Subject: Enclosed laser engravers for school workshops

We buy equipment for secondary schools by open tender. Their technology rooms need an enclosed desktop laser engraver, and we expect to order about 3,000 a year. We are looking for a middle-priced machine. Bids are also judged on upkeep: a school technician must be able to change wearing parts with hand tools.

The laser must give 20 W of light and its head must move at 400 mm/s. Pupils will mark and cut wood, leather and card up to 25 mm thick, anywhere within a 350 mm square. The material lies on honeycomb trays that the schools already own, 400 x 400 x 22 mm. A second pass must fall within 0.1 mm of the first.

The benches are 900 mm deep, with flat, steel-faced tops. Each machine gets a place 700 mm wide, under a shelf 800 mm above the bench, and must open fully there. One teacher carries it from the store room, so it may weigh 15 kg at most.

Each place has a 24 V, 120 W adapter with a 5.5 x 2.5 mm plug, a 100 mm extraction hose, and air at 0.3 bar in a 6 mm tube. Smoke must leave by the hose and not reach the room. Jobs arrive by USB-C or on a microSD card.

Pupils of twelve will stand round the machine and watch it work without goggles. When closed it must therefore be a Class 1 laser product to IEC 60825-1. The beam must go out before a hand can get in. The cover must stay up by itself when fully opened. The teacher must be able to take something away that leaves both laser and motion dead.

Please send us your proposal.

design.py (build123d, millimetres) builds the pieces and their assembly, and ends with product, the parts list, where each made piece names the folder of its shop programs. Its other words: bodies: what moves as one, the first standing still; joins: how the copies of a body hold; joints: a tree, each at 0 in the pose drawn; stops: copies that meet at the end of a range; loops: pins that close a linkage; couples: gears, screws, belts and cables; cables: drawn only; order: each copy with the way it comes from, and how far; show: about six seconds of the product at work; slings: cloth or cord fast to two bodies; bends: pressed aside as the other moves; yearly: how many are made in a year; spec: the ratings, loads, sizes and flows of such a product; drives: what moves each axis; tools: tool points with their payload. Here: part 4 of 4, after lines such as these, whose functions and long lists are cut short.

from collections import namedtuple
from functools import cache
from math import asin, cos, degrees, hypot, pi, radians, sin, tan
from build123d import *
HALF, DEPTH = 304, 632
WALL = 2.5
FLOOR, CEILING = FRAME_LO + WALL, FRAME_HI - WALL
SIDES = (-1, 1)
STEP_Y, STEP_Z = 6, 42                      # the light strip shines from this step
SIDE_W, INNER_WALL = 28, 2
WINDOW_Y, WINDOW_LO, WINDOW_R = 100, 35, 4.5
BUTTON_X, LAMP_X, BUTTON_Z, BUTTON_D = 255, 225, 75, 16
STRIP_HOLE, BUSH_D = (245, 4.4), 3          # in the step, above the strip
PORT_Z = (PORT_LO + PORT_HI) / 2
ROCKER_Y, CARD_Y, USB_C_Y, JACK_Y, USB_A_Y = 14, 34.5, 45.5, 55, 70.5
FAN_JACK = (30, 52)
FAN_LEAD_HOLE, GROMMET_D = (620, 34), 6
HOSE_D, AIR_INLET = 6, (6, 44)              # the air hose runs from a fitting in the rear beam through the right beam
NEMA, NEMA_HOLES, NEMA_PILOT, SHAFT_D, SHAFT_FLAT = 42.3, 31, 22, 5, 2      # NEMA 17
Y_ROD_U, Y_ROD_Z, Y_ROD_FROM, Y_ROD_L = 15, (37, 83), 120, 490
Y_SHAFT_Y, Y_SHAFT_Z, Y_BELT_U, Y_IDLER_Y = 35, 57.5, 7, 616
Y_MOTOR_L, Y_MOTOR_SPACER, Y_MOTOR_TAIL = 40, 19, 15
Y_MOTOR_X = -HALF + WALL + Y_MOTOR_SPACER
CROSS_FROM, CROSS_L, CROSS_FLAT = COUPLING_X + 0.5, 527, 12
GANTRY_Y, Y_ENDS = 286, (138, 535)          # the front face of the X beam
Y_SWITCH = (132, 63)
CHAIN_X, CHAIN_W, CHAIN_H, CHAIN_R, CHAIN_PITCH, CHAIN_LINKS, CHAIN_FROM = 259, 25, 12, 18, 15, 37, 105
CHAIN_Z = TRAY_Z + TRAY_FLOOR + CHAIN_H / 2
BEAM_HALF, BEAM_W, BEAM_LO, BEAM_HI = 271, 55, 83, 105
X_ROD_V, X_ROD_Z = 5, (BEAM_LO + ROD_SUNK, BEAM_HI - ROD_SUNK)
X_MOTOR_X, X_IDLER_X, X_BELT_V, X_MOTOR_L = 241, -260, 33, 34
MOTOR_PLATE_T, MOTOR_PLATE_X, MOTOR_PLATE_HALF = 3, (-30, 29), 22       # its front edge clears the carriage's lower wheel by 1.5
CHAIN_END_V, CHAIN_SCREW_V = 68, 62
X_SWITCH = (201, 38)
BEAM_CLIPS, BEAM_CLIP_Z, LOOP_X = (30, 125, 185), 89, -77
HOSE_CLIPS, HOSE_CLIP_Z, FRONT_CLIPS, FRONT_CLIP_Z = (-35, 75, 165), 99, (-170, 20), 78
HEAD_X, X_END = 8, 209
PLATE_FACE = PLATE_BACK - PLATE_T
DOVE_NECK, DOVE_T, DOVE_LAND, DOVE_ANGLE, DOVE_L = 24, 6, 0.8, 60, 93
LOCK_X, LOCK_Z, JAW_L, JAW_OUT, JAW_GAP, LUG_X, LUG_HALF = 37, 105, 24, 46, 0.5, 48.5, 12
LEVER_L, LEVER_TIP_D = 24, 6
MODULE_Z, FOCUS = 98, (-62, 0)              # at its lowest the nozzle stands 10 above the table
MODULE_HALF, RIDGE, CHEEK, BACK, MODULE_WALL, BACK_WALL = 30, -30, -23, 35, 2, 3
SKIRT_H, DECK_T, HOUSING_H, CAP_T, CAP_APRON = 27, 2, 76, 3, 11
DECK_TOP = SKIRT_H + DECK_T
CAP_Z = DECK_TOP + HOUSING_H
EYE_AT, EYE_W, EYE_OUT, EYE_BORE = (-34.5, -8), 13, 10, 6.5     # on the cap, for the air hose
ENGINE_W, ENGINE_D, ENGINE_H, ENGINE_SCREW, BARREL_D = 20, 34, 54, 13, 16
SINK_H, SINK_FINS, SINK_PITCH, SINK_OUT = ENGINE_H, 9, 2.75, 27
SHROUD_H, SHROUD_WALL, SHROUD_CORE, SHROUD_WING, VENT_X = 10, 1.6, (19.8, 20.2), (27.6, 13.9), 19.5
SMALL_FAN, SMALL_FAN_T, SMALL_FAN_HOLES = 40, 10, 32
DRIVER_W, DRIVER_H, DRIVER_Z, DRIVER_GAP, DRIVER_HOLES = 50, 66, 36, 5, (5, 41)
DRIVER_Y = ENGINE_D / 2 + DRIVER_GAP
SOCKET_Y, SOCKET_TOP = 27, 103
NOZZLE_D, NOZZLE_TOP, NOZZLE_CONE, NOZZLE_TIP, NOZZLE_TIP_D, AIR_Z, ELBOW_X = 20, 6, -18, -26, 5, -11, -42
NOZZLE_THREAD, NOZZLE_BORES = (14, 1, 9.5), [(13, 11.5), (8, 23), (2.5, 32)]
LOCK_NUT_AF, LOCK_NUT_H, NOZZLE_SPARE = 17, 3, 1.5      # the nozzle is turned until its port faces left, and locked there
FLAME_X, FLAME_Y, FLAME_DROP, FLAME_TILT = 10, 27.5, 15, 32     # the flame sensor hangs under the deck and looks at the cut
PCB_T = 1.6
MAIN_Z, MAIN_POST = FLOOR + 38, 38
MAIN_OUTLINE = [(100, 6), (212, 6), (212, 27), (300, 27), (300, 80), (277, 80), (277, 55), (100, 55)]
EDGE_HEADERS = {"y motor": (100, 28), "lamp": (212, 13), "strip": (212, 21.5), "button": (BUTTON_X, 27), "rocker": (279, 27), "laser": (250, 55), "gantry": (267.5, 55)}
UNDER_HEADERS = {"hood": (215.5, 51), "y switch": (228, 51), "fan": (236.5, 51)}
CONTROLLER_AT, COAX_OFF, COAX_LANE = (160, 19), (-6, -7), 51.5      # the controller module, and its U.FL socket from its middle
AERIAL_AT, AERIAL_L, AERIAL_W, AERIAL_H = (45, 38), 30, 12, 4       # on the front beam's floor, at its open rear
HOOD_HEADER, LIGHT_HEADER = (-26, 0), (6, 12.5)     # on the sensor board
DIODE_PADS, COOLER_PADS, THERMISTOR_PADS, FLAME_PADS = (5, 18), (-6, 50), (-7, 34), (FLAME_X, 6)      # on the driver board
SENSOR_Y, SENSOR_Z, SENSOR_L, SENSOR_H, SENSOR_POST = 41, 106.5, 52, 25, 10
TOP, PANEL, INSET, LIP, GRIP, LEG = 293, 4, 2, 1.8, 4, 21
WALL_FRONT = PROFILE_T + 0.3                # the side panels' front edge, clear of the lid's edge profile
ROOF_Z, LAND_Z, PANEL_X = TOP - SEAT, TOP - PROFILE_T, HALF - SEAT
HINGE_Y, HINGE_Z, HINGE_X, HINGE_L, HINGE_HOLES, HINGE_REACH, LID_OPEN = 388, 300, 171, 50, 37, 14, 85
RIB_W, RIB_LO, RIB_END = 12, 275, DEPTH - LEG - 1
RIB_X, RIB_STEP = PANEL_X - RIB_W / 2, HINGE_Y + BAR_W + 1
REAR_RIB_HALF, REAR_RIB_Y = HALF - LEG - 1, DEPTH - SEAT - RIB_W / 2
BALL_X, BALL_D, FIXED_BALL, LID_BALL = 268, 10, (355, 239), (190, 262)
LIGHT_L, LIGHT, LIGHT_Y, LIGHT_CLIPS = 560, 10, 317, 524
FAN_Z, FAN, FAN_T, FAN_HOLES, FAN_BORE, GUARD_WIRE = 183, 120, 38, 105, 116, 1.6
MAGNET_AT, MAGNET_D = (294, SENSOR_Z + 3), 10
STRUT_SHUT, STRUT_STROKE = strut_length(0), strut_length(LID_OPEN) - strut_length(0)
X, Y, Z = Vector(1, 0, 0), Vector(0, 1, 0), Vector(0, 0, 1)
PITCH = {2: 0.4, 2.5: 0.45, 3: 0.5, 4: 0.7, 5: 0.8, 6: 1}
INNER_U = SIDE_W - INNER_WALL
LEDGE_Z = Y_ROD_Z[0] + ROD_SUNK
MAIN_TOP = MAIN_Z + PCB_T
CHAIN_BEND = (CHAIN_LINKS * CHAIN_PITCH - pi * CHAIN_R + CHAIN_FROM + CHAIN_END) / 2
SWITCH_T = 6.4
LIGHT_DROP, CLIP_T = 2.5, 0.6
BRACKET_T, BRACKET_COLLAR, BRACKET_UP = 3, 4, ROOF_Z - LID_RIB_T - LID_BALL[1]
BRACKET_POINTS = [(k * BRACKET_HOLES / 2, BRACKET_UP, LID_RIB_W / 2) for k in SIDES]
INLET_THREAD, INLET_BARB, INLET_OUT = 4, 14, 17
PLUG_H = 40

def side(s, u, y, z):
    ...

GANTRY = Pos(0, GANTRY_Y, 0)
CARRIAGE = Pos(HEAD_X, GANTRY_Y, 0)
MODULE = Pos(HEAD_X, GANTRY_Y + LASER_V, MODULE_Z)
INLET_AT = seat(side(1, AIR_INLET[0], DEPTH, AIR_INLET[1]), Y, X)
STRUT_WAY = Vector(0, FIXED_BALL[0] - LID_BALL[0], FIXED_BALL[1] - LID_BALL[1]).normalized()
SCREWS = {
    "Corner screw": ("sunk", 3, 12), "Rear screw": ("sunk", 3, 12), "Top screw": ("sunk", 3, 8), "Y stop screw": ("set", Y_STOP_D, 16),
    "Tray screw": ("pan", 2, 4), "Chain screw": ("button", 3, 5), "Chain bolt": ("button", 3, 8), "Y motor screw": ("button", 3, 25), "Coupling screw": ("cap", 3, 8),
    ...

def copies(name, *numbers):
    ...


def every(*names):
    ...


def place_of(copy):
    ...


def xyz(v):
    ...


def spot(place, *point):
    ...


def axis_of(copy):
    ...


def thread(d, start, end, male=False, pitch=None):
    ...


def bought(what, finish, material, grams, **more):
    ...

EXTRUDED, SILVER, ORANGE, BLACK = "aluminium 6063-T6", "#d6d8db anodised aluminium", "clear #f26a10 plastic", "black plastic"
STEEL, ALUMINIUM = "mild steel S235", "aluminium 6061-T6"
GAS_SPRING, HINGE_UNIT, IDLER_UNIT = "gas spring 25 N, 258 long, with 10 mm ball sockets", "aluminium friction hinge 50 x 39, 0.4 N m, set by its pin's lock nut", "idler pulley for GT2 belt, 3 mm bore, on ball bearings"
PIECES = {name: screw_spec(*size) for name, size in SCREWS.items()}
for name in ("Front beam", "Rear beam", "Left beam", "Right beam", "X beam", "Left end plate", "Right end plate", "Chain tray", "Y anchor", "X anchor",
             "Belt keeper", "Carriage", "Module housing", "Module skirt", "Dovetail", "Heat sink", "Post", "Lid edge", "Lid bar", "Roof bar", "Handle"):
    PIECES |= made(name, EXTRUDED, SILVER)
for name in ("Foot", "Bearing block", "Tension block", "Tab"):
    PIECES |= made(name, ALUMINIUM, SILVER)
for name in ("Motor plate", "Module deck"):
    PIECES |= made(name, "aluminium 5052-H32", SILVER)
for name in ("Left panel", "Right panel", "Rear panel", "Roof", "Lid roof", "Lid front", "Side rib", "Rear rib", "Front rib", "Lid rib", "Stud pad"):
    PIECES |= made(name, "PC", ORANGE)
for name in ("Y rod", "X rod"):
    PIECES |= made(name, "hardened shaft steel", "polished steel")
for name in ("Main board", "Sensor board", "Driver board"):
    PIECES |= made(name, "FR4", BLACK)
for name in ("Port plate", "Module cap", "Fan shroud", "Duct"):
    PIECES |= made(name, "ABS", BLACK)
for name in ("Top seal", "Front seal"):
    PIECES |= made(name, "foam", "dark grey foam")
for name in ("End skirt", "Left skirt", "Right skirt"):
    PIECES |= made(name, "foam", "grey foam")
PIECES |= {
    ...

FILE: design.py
    "Fan guard": bought("wire fan guard 120", "chrome", STEEL, 33),
    "Laser socket": bought("keyed power and signal socket 24 V 10 A", BLACK, "PA6", 2),
    "Laser plug": bought("keyed power and signal plug 24 V 10 A, moulded on its cable", BLACK, "PVC", 8),
    "Air elbow": bought("long push-in elbow M5 for 6 mm tube", "nickel", "brass C360", 14, threads=[thread(5, (0, 0, 0), (4, 0, 0), True)]),
    "Air inlet": bought("panel fitting M6, push-in for 6 mm tube, with hose barb", "nickel", "brass C360", 7, threads=[thread(6, (0, 0, 0), (0, 0, -INLET_THREAD), True)]),
    "Nozzle nut": bought("lock nut M14 x 1", "nickel", "brass C360", 2.5, threads=[thread(NOZZLE_THREAD[0], (0, 0, 0), (0, 0, LOCK_NUT_H), False, NOZZLE_THREAD[1])]),
    "Board post": bought("hexagon standoff M3 x 38", "brass", "brass C360", 4, threads=[thread(3, (0, 0, 0), (0, 0, MAIN_POST))]),
    "Sensor post": bought("hexagon standoff M3 x 10", "brass", "brass C360", 1, threads=[thread(3, (0, 0, 0), (0, 0, SENSOR_POST))]),
    "Card socket": bought("raised microSD socket", BLACK, "PA6", 1), "USB socket": bought("upright USB-C socket", "nickel", "brass C260", 1),
    "Supply socket": bought("DC socket 5.5 x 2.5, 24 V 6 A", BLACK, "PA6", 2), "Key socket": bought("USB-A socket", "nickel", "brass C260", 2),
    "Safety key": bought("USB-A safety key", BLACK, "ABS", 2),
    "Rocker switch": bought("rocker switch 24 V 6 A", BLACK, "PA6", 3),
    "Start button": bought("push button 16 mm, 24 V 1 A", "#c9a45c brass", "brass C360", 12, threads=[thread(BUTTON_D, (0, 0, 0), (0, 0, -15), True, 1)]),
    "Button nut": bought("panel nut M16 x 1", "nickel", "brass C360", 3, threads=[thread(BUTTON_D, (0, 0, 0), (0, 0, 3), False, 1)]),
    "Lamp": {"bought": "LED 3"}, "Fan socket": {"bought": "JACK 5.5x2.1"}, "Lid magnet": {"bought": f"MAGNET {MAGNET_D}x{PANEL}"}, "Tab insert": {"bought": "INSERT M4x4"},
    "Fan plug": bought("DC plug 5.5 x 2.1", BLACK, "PVC", 4),
    "Aerial": bought("adhesive 2.4 GHz aerial for metal faces, 3.3 V 0.1 W, with a U.FL lead", BLACK, "ABS", 3),
    "Status strip": bought("addressable LED strip 5 V 1.5 W", "white plastic", "silicone", 7),
    "Strip bush": bought("insulating bush 3 x 1.8", "white plastic", "PA6", 0.1), "Grommet": bought("cable grommet for a 6 mm hole", "black rubber", "rubber CR", 0.2),
    "Light bar": bought("LED light bar 24 V 3 W", "white plastic", "PC", 45),
    "Light clip": bought("spring clip for a 10 mm light bar", "blackened steel", "spring steel", 2.5, flexible=True),
    "Fixed leaf": bought(HINGE_UNIT, SILVER, ALUMINIUM, 26), "Lid leaf": bought(HINGE_UNIT, SILVER, ALUMINIUM, 16),
    "Strut tube": bought(GAS_SPRING, "black paint", STEEL, 55), "Strut rod": bought(GAS_SPRING, "chrome", STEEL, 33),
    "Socket catch": bought("wire spring clip for a 10 mm ball socket", "blackened steel", "spring steel", 0.3, flexible=True),
    "Ball stud": bought("flanged ball stud 10 mm", "nickel", STEEL, 19),
    "Ball bracket": bought("angle bracket with ball stud 10 mm", "nickel", STEEL, 40, threads=[thread(4, p, Vector(p) - BRACKET_COLLAR * Y) for p in BRACKET_POINTS])}

# wheels 1 to 4, 7 and 8 carry the gantry; 5, 6 and 9 the carriage
ON_GANTRY, ON_CARRIAGE = (1, 2, 3, 4, 7, 8), (5, 6, 9)
WHEEL_ROD = {1: "Y rod-1", 2: "Y rod-1", 3: "Y rod-3", 4: "Y rod-3", 7: "Y rod-2", 8: "Y rod-4", 5: "X rod-2", 6: "X rod-2", 9: "X rod-1"}
IDLER_NAMES, STRUTS = ("left idler", "right idler", "x idler"), ("left strut", "right strut")
BODIES = {
    "frame": ["Front beam-1"],
    "gantry": [*every("X beam", "X rod", "Left end plate", "Right end plate", "End plate screw", "Motor plate", "Motor plate screw", "X motor", "X motor screw", "Buffer",
                      "Hose clip", "Chain bolt", "Chain nut", "X belt", "X idler screw", "X idler nut", "X draw screw", "Y anchor", "Shoulder screw", "Y axle screw", "Eccentric", "Y eccentric screw"),
               "Idler hub-3", *copies("Idler shim", 5, 6), "Idler washer-3", "Tension block-3", "Home switch-2", "Switch lever-2", *copies("Beam clip", 1, 2, 3), *copies("Switch screw", 3, 4),
               *copies("Anchor screw", 1, 2, 3, 4), *copies("Belt keeper", 1, 2), *copies("Keeper screw", 1, 2, 3, 4),
               *copies("Wheel bearing inner", *ON_GANTRY), *copies("Eccentric washer", 1, 2)],
    "carriage": [*every("Carriage", "Jaw", "Jaw spring", "X anchor", "X axle screw", "X eccentric", "X eccentric screw"), *copies("Anchor screw", 5, 6), "Belt keeper-3", *copies("Keeper screw", 5, 6),
                 *copies("Wheel spacer"), *copies("Wheel bearing inner", *ON_CARRIAGE), "Eccentric washer-3"],
    "lock": every("Lock lever"),
    "module": every("Module housing", "Module skirt", "Module deck", "Module cap", "Cap screw", "Shield", "Module screw", "Dovetail", "Dovetail screw", "Focus stop screw",
                    "Laser engine", "Heat sink", "Deck screw", "Fan shroud", "Module fan", "Module fan screw", "Driver board", "Driver spacer", "Driver screw", "Laser socket", "Laser plug",
                    "Dovetail edge screw", "Shield sleeve", "Flame sensor", "Flame sensor spacer", "Flame sensor screw", "Nozzle nut", "Nozzle", "Air elbow") + ["Grommet-2"],
    "lid": [*every("Lid leaf", "Lid roof", "Lid front", "Lid edge", "Lid bar", "Lid screw", "Lid rib", "Ball bracket", "Bracket screw", "Handle", "Handle screw",
                   "Camera cover", "Lid magnet"), *copies("Hinge screw", 1, 2, 3, 4)],
    "y shaft": [*every("Y rotor", "Coupling", "Coupling screw", "Cross shaft", "Shaft bearing inner"), *copies("Pulley", 1, 2), *copies("Pulley screw", 1, 2)],
    "x shaft": ["X rotor-1", "Pulley-3", "Pulley screw-3"],
    "exhaust rotor": every("Exhaust rotor"),
    "cooling rotor": every("Module fan rotor"),
    **{name: [f"Idler-{k}"] for k, name in enumerate(IDLER_NAMES, 1)},
    **{f"wheel {k}": [f"Wheel-{k}", f"Wheel bearing outer-{k}"] for k in WHEEL_ROD},
    **{f"{name} {part}": [f"Strut {part}-{k}", f"Socket catch-{k + more}"] for k, name in enumerate(STRUTS, 1) for part, more in (("tube", 0), ("rod", 2))}}


def hinge(name, on, copy, **more):
    return {"name": name, "type": "hinge", "on": on, "moves": name, "at": spot(place_of(copy), 0, 0, 0), "axis": axis_of(copy), **more}


Y_RANGE, X_RANGE = [y - GANTRY_Y for y in Y_ENDS], [-X_END - HEAD_X, X_END - HEAD_X]
LOCK_OPEN = round(180 + degrees(asin((LOCK_X - MODULE_HALF - LEVER_TIP_D / 2) / LEVER_L)), 1)     # a quarter turn frees the module, and the wave washer keeps jaw and lever open; here the lever meets the module
JOINTS = [
    {"name": "y", "type": "slide", "on": "frame", "moves": "gantry", "at": [0, GANTRY_Y + BEAM_W / 2, Y_SHAFT_Z], "axis": [0, 1, 0], "range": Y_RANGE},
    {"name": "x", "type": "slide", "on": "gantry", "moves": "carriage", "at": spot(CARRIAGE, 0, X_ROD_V, sum(X_ROD_Z) / 2), "axis": [1, 0, 0], "range": X_RANGE},
    {"name": "lock", "type": "screw", "on": "carriage", "moves": "lock", "at": spot(CARRIAGE, LOCK_X, PLATE_FACE, LOCK_Z), "axis": [0, -1, 0], "pitch": PITCH[5], "range": [0, LOCK_OPEN]},
    {"name": "focus", "type": "slide", "on": "carriage", "moves": "module", "at": spot(MODULE, 0, BACK + DOVE_T / 2, 15), "axis": [0, 0, 1], "range": list(FOCUS),
     "after": {"lock": 90}, "holds_by": ["Jaw-1", "Dovetail-1"], "comes_out": True},
    # From 70 degrees up, springs and hinges hold it open
    {"name": "lid", "type": "hinge", "on": "frame", "moves": "lid", "at": [0, HINGE_Y, HINGE_Z], "axis": [-1, 0, 0], "range": [0, LID_OPEN], "holds_by": ["Fixed leaf-1", "Lid leaf-1"]},
    hinge("y shaft", "frame", "Y rotor-1"),
    hinge("x shaft", "gantry", "X rotor-1"),
    hinge("exhaust rotor", "frame", "Exhaust rotor-1"),
    hinge("cooling rotor", "module", "Module fan rotor-1"),
    *[hinge(name, on, f"Idler-{k}") for k, (name, on) in enumerate(zip(IDLER_NAMES, ("frame", "frame", "gantry")), 1)],
    *[hinge(f"wheel {k}", "gantry" if k in ON_GANTRY else "carriage", f"Wheel-{k}") for k in WHEEL_ROD],
    *[{"name": f"{name} tube", "type": "hinge", "on": "lid", "moves": f"{name} tube", "at": [s * BALL_X, *LID_BALL], "axis": [1, 0, 0]} for s, name in zip(SIDES, STRUTS)],
    *[{"name": f"{name} rod", "type": "slide", "on": f"{name} tube", "moves": f"{name} rod", "at": [s * BALL_X, *LID_BALL], "axis": xyz(STRUT_WAY),
       "range": [0, round(STRUT_STROKE, 2)]} for s, name in zip(SIDES, STRUTS)]]


def pairs(a, b, how):
    return [[p, q, how] for p, q in zip(a, b)]


JOINS = [
    *pairs(copies("Y rod"), ["Left beam-1"] * 2 + ["Right beam-1"] * 2, "glue"), *pairs(copies("X rod"), ["X beam-1"] * 2, "glue"),
    *pairs(copies("Tab insert"), ["Left panel-1"] * 3 + ["Right panel-1"] * 3, "press"),       # knurled and melted in
    *pairs(copies("Wheel bearing outer"), copies("Wheel"), "press"),
    ["Shaft bearing outer-1", "Bearing block-1", "press"], ["Shaft bearing inner-1", "Cross shaft-1", "press"],
    ["Coupling-1", "Cross shaft-1", "clamp"], ["Coupling-1", "Y rotor-1", "clamp"],
    *pairs(copies("Foot pad"), copies("Foot"), "glue"), *pairs(copies("Beam clip"), ["X beam-1"] * 3 + ["Front beam-1"] * 2, "glue"),
    *pairs(every("End skirt", "Left skirt", "Right skirt"), every("Front beam", "Rear beam", "Left beam", "Right beam"), "glue"),     # double-sided acrylic tape
    ["Right skirt-1", "Chain tray-1", "glue"],
    *pairs(copies("Lead clip"), ["Front rib-2"] * 3, "glue"), *pairs(copies("Hose clip"), ["X beam-1"] * 3, "glue"),
    *pairs(copies("Socket catch"), every("Strut tube", "Strut rod"), "clamp"),
    ["Port plate-1", "Right beam-1", "glue"], ["Rocker switch-1", "Port plate-1", "snap"], ["Lamp-1", "Front beam-1", "glue"], ["Status strip-1", "Front beam-1", "glue"],
    ["Aerial-1", "Front beam-1", "glue"], ["Strip bush-1", "Front beam-1", "press"], *pairs(copies("Grommet"), ["Right beam-1", "Module deck-1"], "snap"),
    *pairs(every("Card socket", "USB socket", "Supply socket", "Key socket"), ["Main board-1"] * 4, "solder"), ["Laser socket-1", "Driver board-1", "solder"],
    ["Laser plug-1", "Laser socket-1", "press"], ["Fan plug-1", "Fan socket-1", "press"], ["Safety key-1", "Key socket-1", "press"],     # held by their contact springs, and pulled by hand
    *pairs(copies("Heat sink"), ["Laser engine-1"] * 2, "glue"),        # thermal adhesive
    *[j for name in ("Side rib", "Front rib", "Stud pad") for j in pairs(copies(name), ["Left panel-1", "Right panel-1"], "glue")],     # solvent cement
    ["Rear rib-1", "Rear panel-1", "glue"], *pairs(copies("Lid rib"), ["Lid roof-1"] * 2, "glue"),
    *pairs(copies("Top seal"), copies("Side rib"), "glue"), *pairs(copies("Front seal"), copies("Front rib"), "glue"),
    ["Camera cover-1", "Lid roof-1", "glue"], ["Lid magnet-1", "Lid front-1", "glue"],      # the cover peels off its foam tape when a camera is fitted
    *pairs(copies("Light clip"), [bar for bar in copies("Light bar") for _ in SIDES], "clamp")]


# ---------------------------------------------------------------- order of assembly
def put(what, way=None, travel=30):
    step = {"put": [what] if isinstance(what, str) else what}
    return step if way is None else {**step, "from": xyz(way), "travel": travel}


def along_axis(names, travel, sign=1):
    """Each copy comes along its own z; those that come the same way share a step."""
    ways = {}
    for copy in names:
        ways.setdefault(tuple(axis_of(copy)), []).append(copy)
    return [put(same, Vector(way) * sign, travel) for way, same in ways.items()]


def drive(name, *numbers):
    return along_axis(copies(name, *numbers), SCREWS[name][2] + 2)


def group(name, steps, way, travel):
    return [{"group": name, "steps": steps}, put("@" + name, way, travel)]


def wheel_steps(fixed, eccentric):
    steps = along_axis([every("Eccentric", "X eccentric")[eccentric - 1]], 10)
    for k in (*fixed, eccentric + 6):
        way = axis_of(f"Wheel-{k}")
        steps += group(f"wheel {k}", [put(f"Wheel-{k}"), put([f"Wheel bearing outer-{k}", f"Wheel bearing inner-{k}"], way, 10)], way, 15)
    return steps + along_axis(copies("Eccentric washer", eccentric), 5)


def pulley_steps(k, way):
    return [put(f"Pulley-{k}", way, 20), *drive("Pulley screw", k)]


def idler_steps(k, way):
    return [put(f"Idler shim-{2 * k - 1}", way), put([f"Idler-{k}", f"Idler hub-{k}"], way), put(f"Idler shim-{2 * k}", way)]


def switch_steps(k):
    return [put([f"Home switch-{k}", f"Switch lever-{k}"], axis_of(f"Home switch-{k}"), 12), *drive("Switch screw", 2 * k - 1, 2 * k)]


def rod_steps(lower, upper):
    return [{"put": [f"Y rod-{k}"], "path": [[0, 0, lift], [0, DEPTH - Y_ROD_FROM, 0]]} for k, lift in ((lower, 4), (upper, -4))]


def end_steps(k, s, plate):
    both = (2 * k - 1, 2 * k)
    return [*group(plate.lower(), [put(f"{plate}-1"), put(f"Y anchor-{k}", s * X), *drive("Anchor screw", *both), put(f"Belt keeper-{k}", -Z), *drive("Keeper screw", *both),
                                   *wheel_steps(both, k), *along_axis(copies("Y axle screw" if s > 0 else "Shoulder screw"), 15), *drive("Y eccentric screw", k)], s * X, 20),
            *drive("End plate screw", *both)]


def light_steps(k, way):
    both = (2 * k - 1, 2 * k)
    return [put(copies("Light clip", *both), -Z), *drive("Light clip screw", *both), put(f"Light bar-{k}", way, LIGHT_L + 20)]


def panel_steps(k, s, panel):
    three = (3 * k - 2, 3 * k - 1, 3 * k)
    return [put(f"{panel}-1"), put(copies("Tab insert", *three), s * X, 8), put(f"Side rib-{k}", -s * X), put(f"Front rib-{k}", -s * X), put(f"Stud pad-{k}", -s * X), put(f"Ball stud-{k}", -s * X),
            *drive("Stud screw", *three), put(f"Top seal-{k}", Z), put(f"Front seal-{k}", -Y), *light_steps(k, Y)]


FRAME_STEPS = [
    put("Front beam-1"), put("Strip bush-1", Z, 4), put("Status strip-1", -Z), put("Lamp-1", Y, 60), put("Start button-1", -Y), put("Button nut-1", Y, 25),
    put(copies("Beam clip", 4, 5) + ["Aerial-1"], Y, 60),
    *group("cross shaft", [put("Bearing block-1"), put(every("Shaft bearing outer", "Shaft bearing inner"), -X, 10), put("Cross shaft-1", -X, 30), *pulley_steps(2, X)], X, CROSS_L + 10),
    *drive("Block screw"), put("Coupling-1", -X, 100),
    *group("left side", [put("Left beam-1"), *rod_steps(1, 2), put(copies("Motor spacer"), X),
                         *group("y motor", [put(every("Y motor", "Y rotor")), *pulley_steps(1, -X)], X, 40), *drive("Y motor screw")], -X, 100),
    *drive("Corner screw", 1, 2, 3), *drive("Coupling screw"),
    *group("right side", [put("Right beam-1"), *rod_steps(3, 4), put("Port plate-1", -Y, 90), put("Rocker switch-1", X)], X, 40),
    *drive("Corner screw", 4, 5, 6), put("Board post-5", Y, DEPTH), *drive("Board post screw", 5), *switch_steps(1),
    put("Chain tray-1", -X), *drive("Tray screw"), *drive("Y stop screw", 1, 3)]

# The gantry rolls in from the rear with its eccentrics backed off, and later set again, through the slots in the side beams' floor.
# The keepers go in slack, and the belts are threaded as open lengths. At the front stop the Y keepers stand in the side beams' windows: there the ends are
GANTRY_STEPS = [
    put("X beam-1"), put("X rod-1", -Z, 10), put("X rod-2", Z, 10),
    *group("carriage", [put("Carriage-1"), put("X anchor-1", Y), *drive("Anchor screw", 5, 6), put("Belt keeper-3", Y), *drive("Keeper screw", 5, 6), put(copies("Wheel spacer"), Y, 10),
                        *wheel_steps((5, 6), 3), *drive("X axle screw"), *drive("X eccentric screw"), put("Jaw spring-1", -Y), put("Jaw-1", -Y), put("Lock lever-1", -Y)], X, BEAM_HALF + 50),
    put(copies("Buffer"), -Z, 15), put(copies("Beam clip", 1, 2, 3) + copies("Hose clip"), Y),
    put("Tension block-3", -Z), *idler_steps(3, -Z), put("Idler washer-3", Z), *drive("X idler screw"), put("X idler nut-1", -Z),
    *group("x motor", [put(every("X motor", "X rotor")), put("Motor plate-1", Z), *drive("X motor screw"), *pulley_steps(3, Z), *switch_steps(2)], -Z, 30),
    *drive("Motor plate screw"), {"put": ["X belt-1"], "in_place": "threaded"},
    *end_steps(1, -1, "Left end plate"), *end_steps(2, 1, "Right end plate"), *drive("X draw screw")]

CLOSING_STEPS = [
    *drive("Y stop screw", 2, 4), put("Grommet-1", -X, 10), *idler_steps(1, Y), *idler_steps(2, Y), put(copies("Tension block", 1, 2), Y),
    *along_axis(copies("Idler washer", 1, 2), 5), *drive("Y idler screw"), {"put": copies("Y belt"), "in_place": "threaded"},
    *group("rear beam", [put("Rear beam-1"), put("Fan socket-1", Y), put("Fan socket nut-1", -Y), put("Air inlet-1", Y)], Y, 30),
    *drive("Rear screw"), *drive("Top screw"), *drive("Y draw screw"),
    {"put": ["Drag chain-1"], "in_place": "threaded"}, *drive("Chain screw"), *drive("Chain bolt"), {"put": ["Chain nut-1"], "path": [[0, 0, -12], [-80, 0, 0], [0, 0, -70]]},
    # the board goes into the finished frame, and comes out of it, on its posts; the leads at its front edge are plugged before it is pushed home
    {"group": "main board", "steps": [put("Main board-1"), put(every("Card socket", "USB socket", "Supply socket", "Key socket"), Z),
                                      put(copies("Board post", 1, 2, 3, 4), -Z, 10), *drive("Board screw")]},
    {"put": ["@main board"], "path": [[-40, 0, 0], [0, 60, 0], [0, 0, 70]]}, *drive("Board post screw", 1, 2, 3, 4),
    put(copies("Foot"), -Z, 10), put(copies("Foot pad"), -Z, 10), put(every("Left skirt", "Right skirt"), -Z, 40), put(copies("End skirt"), -Z, 40)]

MODULE_STEPS = [
    put("Module deck-1"), put("Grommet-2", Z, 10), put("Laser engine-1", Z, 40), put("Heat sink-1", X), put("Heat sink-2", -X), *drive("Deck screw"),
    put("Fan shroud-1", Z), put(every("Module fan", "Module fan rotor"), Z), *drive("Module fan screw"), put(copies("Driver spacer"), Y),
    *group("driver", [put("Driver board-1"), put("Laser socket-1", Y)], Y, 20), *drive("Driver screw"),
    put("Flame sensor spacer-1", -Z), put("Flame sensor-1", -Z), *drive("Flame sensor screw"), put("Nozzle nut-1", -Z), put("Nozzle-1", -Z, 40),
    put("Module housing-1", Z, 90), put("Module skirt-1", -Z, 60), put("Air elbow-1", -X), put("Shield-1", -Z, 40), put(copies("Shield sleeve"), -Z), *drive("Module screw"),
    put("Dovetail-1", Y), *drive("Dovetail screw"), *drive("Dovetail edge screw"), *drive("Focus stop screw"), put("Module cap-1", Z), *drive("Cap screw")]

HOOD_STEPS = [
    put("Rear panel-1"), put("Rear rib-1", -Y), *light_steps(3, X), put(every("Exhaust fan", "Exhaust rotor"), Y), put("Duct-1", Y), put("Fan guard-1", -Y),
    *drive("Fan screw"), put(copies("Fan nut"), Y), put("Post-1", -X), put("Post-2", X), *drive("Post screw", 1, 2, 3, 4),
    *group("left wall", panel_steps(1, -1, "Left panel"), -Y, 30),
    *group("right wall", [*panel_steps(2, 1, "Right panel"), put(copies("Lead clip"), Y), put("Sensor board-1", -X), put(copies("Sensor post"), -X), *drive("Sensor screw"),
                          put("Sensor cover-1", -X), *drive("Sensor cover screw")], -Y, 30),
    *drive("Post screw", 5, 6, 7, 8),
    *group("roof", [put("Roof-1"), put("Roof bar-1", -Y), *drive("Roof bar screw")], Z, 30), *drive("Roof screw"), *drive("Bar end screw")]

LID_STEPS = [
    put("Lid roof-1"), put(copies("Lid rib"), -Z), put(copies("Ball bracket"), -Z), *drive("Bracket screw"), put("Camera cover-1", Z), put("Lid bar-1", Y), put("Lid edge-1", -Y),
    put("Lid front-1", -Z), *drive("Lid screw"), put("Handle-1", -Y), *drive("Handle screw"), put("Lid magnet-1", Y)]

ORDER = [
    *FRAME_STEPS, *group("gantry", GANTRY_STEPS, Y, DEPTH - GANTRY_Y + 30), *CLOSING_STEPS,
    *group("module", MODULE_STEPS, Z, 70), put("Laser plug-1", Z),
    *group("hood", [*HOOD_STEPS, *group("lid", LID_STEPS, Z, 210),
                    *[put([f"Fixed leaf-{k}", f"Lid leaf-{k}"], Z) for k in (1, 2)], *drive("Hinge screw"),
                    *[put([f"Strut tube-{k}", f"Strut rod-{k}"], -s * X, 15) for k, s in enumerate(SIDES, 1)],
                    *along_axis(copies("Socket catch"), 15, -1)], Z, 200),
    *along_axis(copies("Tab"), 10), *drive("Tab screw"), put("Fan plug-1", Y), put("Safety key-1", X)]


# ---------------------------------------------------------------- cables
def run(body, d, corners, on=Pos()):
    """Points and headings along the straight stretches between corners, which are rounded to a little over three diameters."""
    corners = [(on * Pos(*c)).position for c in corners]
    ways = [(b - a).normalized() for a, b in zip(corners, corners[1:])]
    stations = [(corners[0], ways[0])]
    for corner, before, after in zip(corners[1:], ways, ways[1:]):
        setback = 3.3 * d * tan(radians(before.get_angle(after)) / 2)
        stations += [(corner - before * setback, before), (corner + after * setback, after)]
    return [[body, xyz(p), xyz(way)] for p, way in [*stations, (corners[-1], ways[-1])]]


def cable(d, corners, finish="black rubber", body="frame", on=Pos()):
    return {"d": d, "finish": finish, "through": run(body, d, corners, on)}


def twin(d, corners, apart, finish="black rubber"):
    return [cable(d, [tuple(Vector(c) + k * Vector(apart)) for c in corners], finish) for k in SIDES]


def half_turn(start, end, heading):
    """Points and headings on the frame along a half circle."""
    middle, out = (Vector(start) + Vector(end)) / 2, (Vector(start) - Vector(end)) / 2
    return [["frame", xyz(middle + out * cos(a) + heading * out.length * sin(a)), xyz(heading * cos(a) - out.normalized() * sin(a))] for a in (k * pi / 4 for k in range(5))]


def through_chain(d, x, sag, corners):
    """Round the drag chain's bend, so far inside its middle line, and on along the gantry."""
    low, high = CHAIN_Z + sag, CHAIN_Z + 2 * CHAIN_R - sag
    return [*half_turn((x, CHAIN_BEND, low), (x, CHAIN_BEND, high), Y), *run("gantry", d, [(x, CHAIN_END_V + 12, high), *corners], GANTRY)]


def chain_cable(d, start, x, corners, end=()):
    """From the main board down into the drag chain, and through it."""
    low, rear = CHAIN_Z + CHAIN_SAG, EDGE_HEADERS["gantry"][1]
    return {"d": d, "finish": "black rubber", "through": [
        *run("frame", d, [(start, rear, SIDE_ENTRY), (start, rear + 10, SIDE_ENTRY), (x, CHAIN_FROM - 10, low), (x, CHAIN_FROM + 10, low)]),
        *through_chain(d, x, CHAIN_SAG, corners), *end]}


SIDE_ENTRY, UNDER_ENTRY, CHAIN_SAG, HOSE_SAG = MAIN_TOP + 2.6, MAIN_Z - 6, 1.6, -0.9
CHAIN_OUT, HOSE_OUT = (CHAIN_Z + 2 * CHAIN_R - sag for sag in (CHAIN_SAG, HOSE_SAG))
LASER_LANE, HOSE_LANE, MOTOR_LANE, SWITCH_LANE = (CHAIN_X + dx for dx in (-3.9, 1.6, 6.3, 8.8))     # 15 of cables and hose in a chain 20 wide inside
CLIP_AXIS, LEAD_AXIS, HOSE_AXIS = 3.45, 2.2, 4.2
HOSE_X, HOSE_Z, HOSE_TURN_Y = HALF - WALL - HOSE_D / 2 - 0.15, LEDGE_Z + HOSE_D / 2 + 0.1, WINDOW_Y - 4
LIGHT_AXIS, LIGHT_REAR = RIB_LO - LIGHT_DROP - LIGHT / 2, LIGHT_Y + LIGHT_L / 2
SENSOR_ENTRY = PANEL_X - PCB_T - 2.6
Y_PLUG = (Y_MOTOR_X + Y_MOTOR_L - 1, Y_SHAFT_Y, Y_SHAFT_Z + NEMA / 2 + 3)

X_PLUG = (X_MOTOR_X + 8, X_BELT_V + NEMA / 2 + 3.5, BEAM_LO - MOTOR_PLATE_T - X_MOTOR_L + 4.5)
COAX_PLUG = Vector(*CONTROLLER_AT, MAIN_TOP + 4) + Vector(COAX_OFF)
GROOVE_X, SWITCH_X = HALF - INNER_U + 1.2, HALF - SIDE_W - SWITCH_T / 2
EYE_TOP, PLUG_TOP = Vector(spot(MODULE, *EYE_AT, CAP_Z + CAP_T)), Vector(spot(MODULE, 0, SOCKET_Y, SOCKET_TOP + PLUG_H))


def edge(name, dx=0, dy=0):
    return (EDGE_HEADERS[name][0] + dx, EDGE_HEADERS[name][1] + dy, SIDE_ENTRY)


def under(name, z, x):
    """Down from a header under the main board, and along it to the right."""
    return [(*UNDER_HEADERS[name], UNDER_ENTRY), (*UNDER_HEADERS[name], z), (x, UNDER_HEADERS[name][1], z)]


# Rails
#   24 V, 5 A     from the mains adapter by the supply socket, the fuse and the rocker switch
#   drive rail    24 V, 3.8 A, from Q1, which conducts only while the safety key (or the optional stop button in its place) closes the key socket
#   laser rail    24 V, 3.3 A, from the drive rail by Q2 and Q7 in series; each conducts only while its own Hall switch sees the lid's magnet
#   hood and fan  24 V, each behind a resettable fuse of 0.5 A
#   5 V, 1 A      from a TPS5430, for the status strip, the buzzer and the 3.3 V rail
#   3.3 V, 0.5 A  from an AMS1117, for the controller and its radio, the card and the drivers' logic
#   diodes        3.8 A at about 18 V, held by the LM3409 on the driver board; the engine's thermistor stops it at 68 C
# Y motor, 1.2 A          TMC2226 U2      four cores along the front beam
# X motor, 1 A            TMC2226 U3      four cores through the drag chain
# laser module, 3.3 A     Q7, a PWM pin and the flame input: four cores through the drag chain and along the X beam to the plug
# diodes, thermistor, module fan, flame sensor    driver board, by short leads inside the module
# exhaust fan, 0.3 A      Q3              lead along the right and rear beams to the fan socket, then the fan's own lead
# light bars, 0.4 A       Q4              hood lead to the sensor board, then white leads from bar to bar
# lid sensors             gates of Q2 and Q7, and two inputs of U1, which starts no job if they differ; by the hood lead
# home switches, start button     inputs of U1, each by its own lead
# lamp, status strip      outputs of U1, each by its own lead
# aerial                  U.FL socket of U1, by its own coaxial lead
CABLES = [
    *[cable(1.8, [(HALF - 15, ROCKER_Y + 3 * k, PORT_Z), (EDGE_HEADERS["rocker"][0] + 2 * k, ROCKER_Y + 3 * k, PORT_Z), (*edge("rocker", 2 * k)[:2], PORT_Z)], "red rubber") for k in SIDES],
    cable(1.5, [edge("button"), (BUTTON_X, 19, SIDE_ENTRY)]),
    cable(1.5, [edge("lamp"), (LAMP_X, EDGE_HEADERS["lamp"][1], BUTTON_Z), (LAMP_X, WALL + 5, BUTTON_Z)]),
    cable(1.5, [edge("strip"), edge("strip", 10), (*edge("strip", 10)[:2], 53), (*STRIP_HOLE, 53), (*STRIP_HOLE, STEP_Z)]),
    cable(2.5, [edge("y motor"), edge("y motor", -15), (50, WALL + CLIP_AXIS, FRONT_CLIP_Z), (-190, WALL + CLIP_AXIS, FRONT_CLIP_Z), (Y_PLUG[0] + 15, *Y_PLUG[1:]), Y_PLUG]),
    cable(1.1, [tuple(COAX_PLUG), *[(x, COAX_LANE, COAX_PLUG.Z) for x in (COAX_PLUG.X, MAIN_OUTLINE[0][0] - 10)],
                *[(AERIAL_AT[0] + AERIAL_L / 2 + off, AERIAL_AT[1], FLOOR + AERIAL_H / 2) for off in (20, 0)]]),
    cable(1.5, [*under("y switch", 48, SWITCH_X), (SWITCH_X, 105, Y_SWITCH[1] + 8), (SWITCH_X, Y_SWITCH[0] - 8.5, Y_SWITCH[1] + 8)]),
    cable(1.5, [*under("fan", 53, 276), (276, 80, 53), (GROOVE_X, 88, 46), (GROOVE_X, 106, FLOOR + 1), (GROOVE_X, 590, FLOOR + 1),
                (GROOVE_X + 3.6, 605, FAN_LEAD_HOLE[1]), (GROOVE_X + 3.6, *FAN_LEAD_HOLE), (80, *FAN_LEAD_HOLE), (FAN_JACK[0], DEPTH - 24, FAN_JACK[1]), (FAN_JACK[0], DEPTH - 13, FAN_JACK[1])]),
    cable(2.5, [(FAN_JACK[0], DEPTH + 30, FAN_JACK[1]), (FAN_JACK[0], DEPTH + 48, FAN_JACK[1]), (FAN_JACK[0], DEPTH + 48, 85), (FAN_JACK[0], DEPTH + 17, 108), (FAN_JACK[0], DEPTH + 17, FAN_Z - 51.8)]),
    *twin(1.5, [*under("hood", 43, 257), (257, 63, 62), (260, 80, SENSOR_Z), (SENSOR_ENTRY, 80, SENSOR_Z), (SENSOR_ENTRY, SENSOR_Y - HOOD_HEADER[0], SENSOR_Z)], (0.8, 0, -0.8)),
    *twin(1.1, [*[(SENSOR_ENTRY, SENSOR_Y - LIGHT_HEADER[0], SENSOR_Z + LIGHT_HEADER[1] + rise) for rise in (0, 5)], (RIB_X, WALL_FRONT + PANEL + LEAD_AXIS, 131),
                (RIB_X, WALL_FRONT + PANEL + LEAD_AXIS, LIGHT_AXIS), (RIB_X, LIGHT_Y - LIGHT_L / 2, LIGHT_AXIS)], (0.6, 0, 0), "white rubber"),
    *[core for s in SIDES for core in twin(1.1, [(s * RIB_X, LIGHT_REAR, LIGHT_AXIS), (s * RIB_X, REAR_RIB_Y, LIGHT_AXIS), (s * LIGHT_L / 2, REAR_RIB_Y, LIGHT_AXIS)],
                                           (0, 0, 0.6), "white rubber")],
    chain_cable(3, EDGE_HEADERS["gantry"][0] - 2, MOTOR_LANE, [(MOTOR_LANE, X_PLUG[1], CHAIN_OUT), (MOTOR_LANE, *X_PLUG[1:]), X_PLUG]),
    chain_cable(1.5, EDGE_HEADERS["gantry"][0] + 3, SWITCH_LANE, [(SWITCH_LANE, 62, CHAIN_OUT), (SWITCH_LANE, 62, 60), (X_SWITCH[0] + 7, 62, 60),
                                                                 (X_SWITCH[0] + 7, X_SWITCH[1] + 8, 60), (X_SWITCH[0] + 7, X_SWITCH[1] + 8, BEAM_LO - MOTOR_PLATE_T - SWITCH_T + 2)]),
    # from the last clip to the plug the laser's cable hangs free, long enough for both ends of X; its lower bend is drawn fast to the beam
    chain_cable(4.5, EDGE_HEADERS["laser"][0], LASER_LANE,
                [(LASER_LANE, BEAM_W + CLIP_AXIS, CHAIN_OUT), (227, BEAM_W + CLIP_AXIS, 66), (203, BEAM_W + CLIP_AXIS, BEAM_CLIP_Z),
                 (LOOP_X, BEAM_W + CLIP_AXIS, BEAM_CLIP_Z), (LOOP_X, BEAM_W + CLIP_AXIS, BEAM_CLIP_Z + 20)],
                [["module", xyz(PLUG_TOP + Vector(-29, 24, 23)), [0.76, -0.65, 0]], ["module", xyz(PLUG_TOP), [0, 0, -1]]]),
    # the air hose: from the inlet's barb along the right beam, out by its window, through the drag chain, along the X beam, and by the cap's eye into the elbow
    {"d": HOSE_D, "finish": "clear", "through": [
        *run("frame", HOSE_D, [side(1, AIR_INLET[0], y, AIR_INLET[1]) for y in (DEPTH - INLET_THREAD, DEPTH - 25)] + [(HOSE_X, y, HOSE_Z) for y in (DEPTH - 65, WINDOW_Y + 30)]),
        *half_turn((HOSE_X, HOSE_TURN_Y, HOSE_Z + 1.3), (HOSE_LANE, HOSE_TURN_Y, CHAIN_Z + 0.9), -Y), ["frame", xyz((HOSE_LANE, CHAIN_FROM + 25, CHAIN_Z + HOSE_SAG)), xyz(Y)],
        *through_chain(HOSE_D, HOSE_LANE, HOSE_SAG, [(HOSE_LANE, BEAM_W + HOSE_AXIS, HOSE_OUT), (231, BEAM_W + HOSE_AXIS, HOSE_OUT), (207, BEAM_W + HOSE_AXIS, HOSE_CLIP_Z),
                                                     (HOSE_CLIPS[0] - 10, BEAM_W + HOSE_AXIS, HOSE_CLIP_Z), (-105, 72, HOSE_CLIP_Z), (-105, 72, HOSE_CLIP_Z + 25)]),
        ["module", xyz(EYE_TOP + Vector(-10, 40, 44)), [0.28, -0.96, 0]],
        *[["module", xyz(p), xyz(-Z)] for p in (EYE_TOP + 4 * Z, EYE_TOP - 8 * Z, spot(MODULE, ELBOW_X, 0, AIR_Z + 25), spot(MODULE, ELBOW_X, 0, AIR_Z + 4))]]},
    *[cable(1.8, [(k * DIODE_PADS[0], y, DRIVER_Z + DIODE_PADS[1]) for y in (ENGINE_D / 2, DRIVER_Y)], finish, "module", MODULE) for k, finish in zip(SIDES, ("red rubber", "black rubber"))],
    cable(1.1, [(-THERMISTOR_PADS[0], y, DRIVER_Z + THERMISTOR_PADS[1]) for y in (ENGINE_D / 2, DRIVER_Y)], "white rubber", "module", MODULE),
    cable(1.1, [(-FLAME_X, FLAME_Y, SKIRT_H - FLAME_DROP + 5), *[(-FLAME_X, y, DRIVER_Z + FLAME_PADS[1]) for y in (FLAME_Y, DRIVER_Y + PCB_T)]], "black rubber", "module", MODULE),
    cable(1.1, [(-COOLER_PADS[0], SMALL_FAN / 2, DECK_TOP + SINK_H + SHROUD_H + SMALL_FAN_T - 0.5),
                *[(-COOLER_PADS[0], DRIVER_Y - off, DRIVER_Z + COOLER_PADS[1] + rise) for off, rise in ((1, 12), (1, 2), (0, 0))]], "red rubber", "module", MODULE)]

product = {
    "name": "Enclosed desktop laser engraver, 20 W",
    "yearly": 3000,
    "pieces": PIECES,
    "bodies": BODIES,
    "joins": JOINS,
    "joints": JOINTS,
    "stops": [{"joint": "y", "at": Y_RANGE[0], "between": ["Left end plate-1", "Y stop screw-1"]}, {"joint": "y", "at": Y_RANGE[1], "between": ["Left end plate-1", "Y stop screw-2"]},
              {"joint": "x", "at": X_RANGE[0], "between": ["X anchor-1", "Buffer-1"]}, {"joint": "x", "at": X_RANGE[1], "between": ["X anchor-1", "Buffer-2"]},
              {"joint": "focus", "at": FOCUS[0], "between": ["Focus stop screw-1", "Carriage-1"]},
              {"joint": "lid", "at": 0, "between": ["Lid edge-1", "Left panel-1"]}, {"joint": "lid", "at": LID_OPEN, "between": ["Strut rod-1", "Strut tube-1"]},
              *[{"joint": f"{name} rod", "at": round(STRUT_STROKE, 2), "between": [f"Strut rod-{k}", f"Strut tube-{k}"]} for k, name in enumerate(STRUTS, 1)]],
    "loops": [{"between": [f"{name} rod", "frame"], "at": [s * BALL_X, *FIXED_BALL], "type": "ball"} for s, name in zip(SIDES, STRUTS)],
    "couples": [{"follows": "y shaft", "drive": "y", "between": ["Pulley-1", "Belt keeper-1"], "belt": "Y belt-1"},
                {"follows": "x shaft", "drive": "x", "between": ["Pulley-3", "Belt keeper-3"], "belt": "X belt-1"},
                *[{"follows": name, "drive": shaft, "between": [f"Idler-{k}", f"Pulley-{k}"], "belt": belt}
                  for k, (name, shaft, belt) in enumerate(zip(IDLER_NAMES, ("y shaft", "y shaft", "x shaft"), every("Y belt", "X belt")), 1)],
                *[{"follows": f"wheel {k}", "drive": "y" if k in ON_GANTRY else "x", "between": [f"Wheel-{k}", rod], "friction": True} for k, rod in WHEEL_ROD.items()]],
    "slings": [["Drag chain-1", "frame", "gantry"]],
    "bends": [["Switch lever-1", "Right end plate-1"], ["Switch lever-2", "X anchor-1"], ["Switch lever-2", "Belt keeper-3"]],
    # holding torque over the pulley's pitch radius gives the peak; some 60% of it is left at speed
    "drives": [{"joint": "y", "by": ["Y motor-1", "Y rotor-1"], "rated": 55, "peak": 88, "speed": 400},
               {"joint": "x", "by": ["X motor-1", "X rotor-1"], "rated": 35, "peak": 55, "speed": 400},
               {"joint": "exhaust rotor", "by": ["Exhaust fan-1", "Exhaust rotor-1"], "rated": 0.015, "peak": 0.025, "speed": 18000},
               {"joint": "cooling rotor", "by": ["Module fan-1", "Module fan rotor-1"], "rated": 0.001, "peak": 0.002, "speed": 60000}],
    "tools": [{"on": "Nozzle-1", "at": spot(MODULE, 0, 0, NOZZLE_TIP), "payload_kg": 0}],
    "cables": CABLES,
    "order": ORDER,
    "show": [{"move": {"lid": 80}, "seconds": 1},
             {"move": {"lock": 90}, "seconds": 0.3}, {"move": {"focus": -60}, "seconds": 0.5}, {"move": {"lock": 0}, "seconds": 0.3},
             {"move": {"lid": 0}, "seconds": 1},
             {"light": True, "move": {"x": -190, "y": -130, "exhaust rotor": 720, "cooling rotor": 720}, "seconds": 0.7},
             *[{"move": {**side_of_square, "exhaust rotor": 720 * k, "cooling rotor": 720 * k}, "seconds": 1, "steady": True}
               for k, side_of_square in enumerate(({"x": 170}, {"y": 220}, {"x": -190}, {"y": -130}), 2)]],
    "spec": {"size": [617, None, 306], "grams": 13000, "volts": 24, "watts": 120,
             # the air's way before and after its hose
             "flows": [{"of": "air", "bar": 0.3, "in": spot(INLET_AT, 0, 0, INLET_OUT - 2), "out": spot(INLET_AT, 0, 0, 1 - INLET_BARB), "bore": 2},
                       {"of": "air", "bar": 0.3, "in": spot(MODULE, ELBOW_X, 0, AIR_Z + 16), "out": spot(MODULE, 0, 0, NOZZLE_TIP + 1), "bore": 2}]},
}
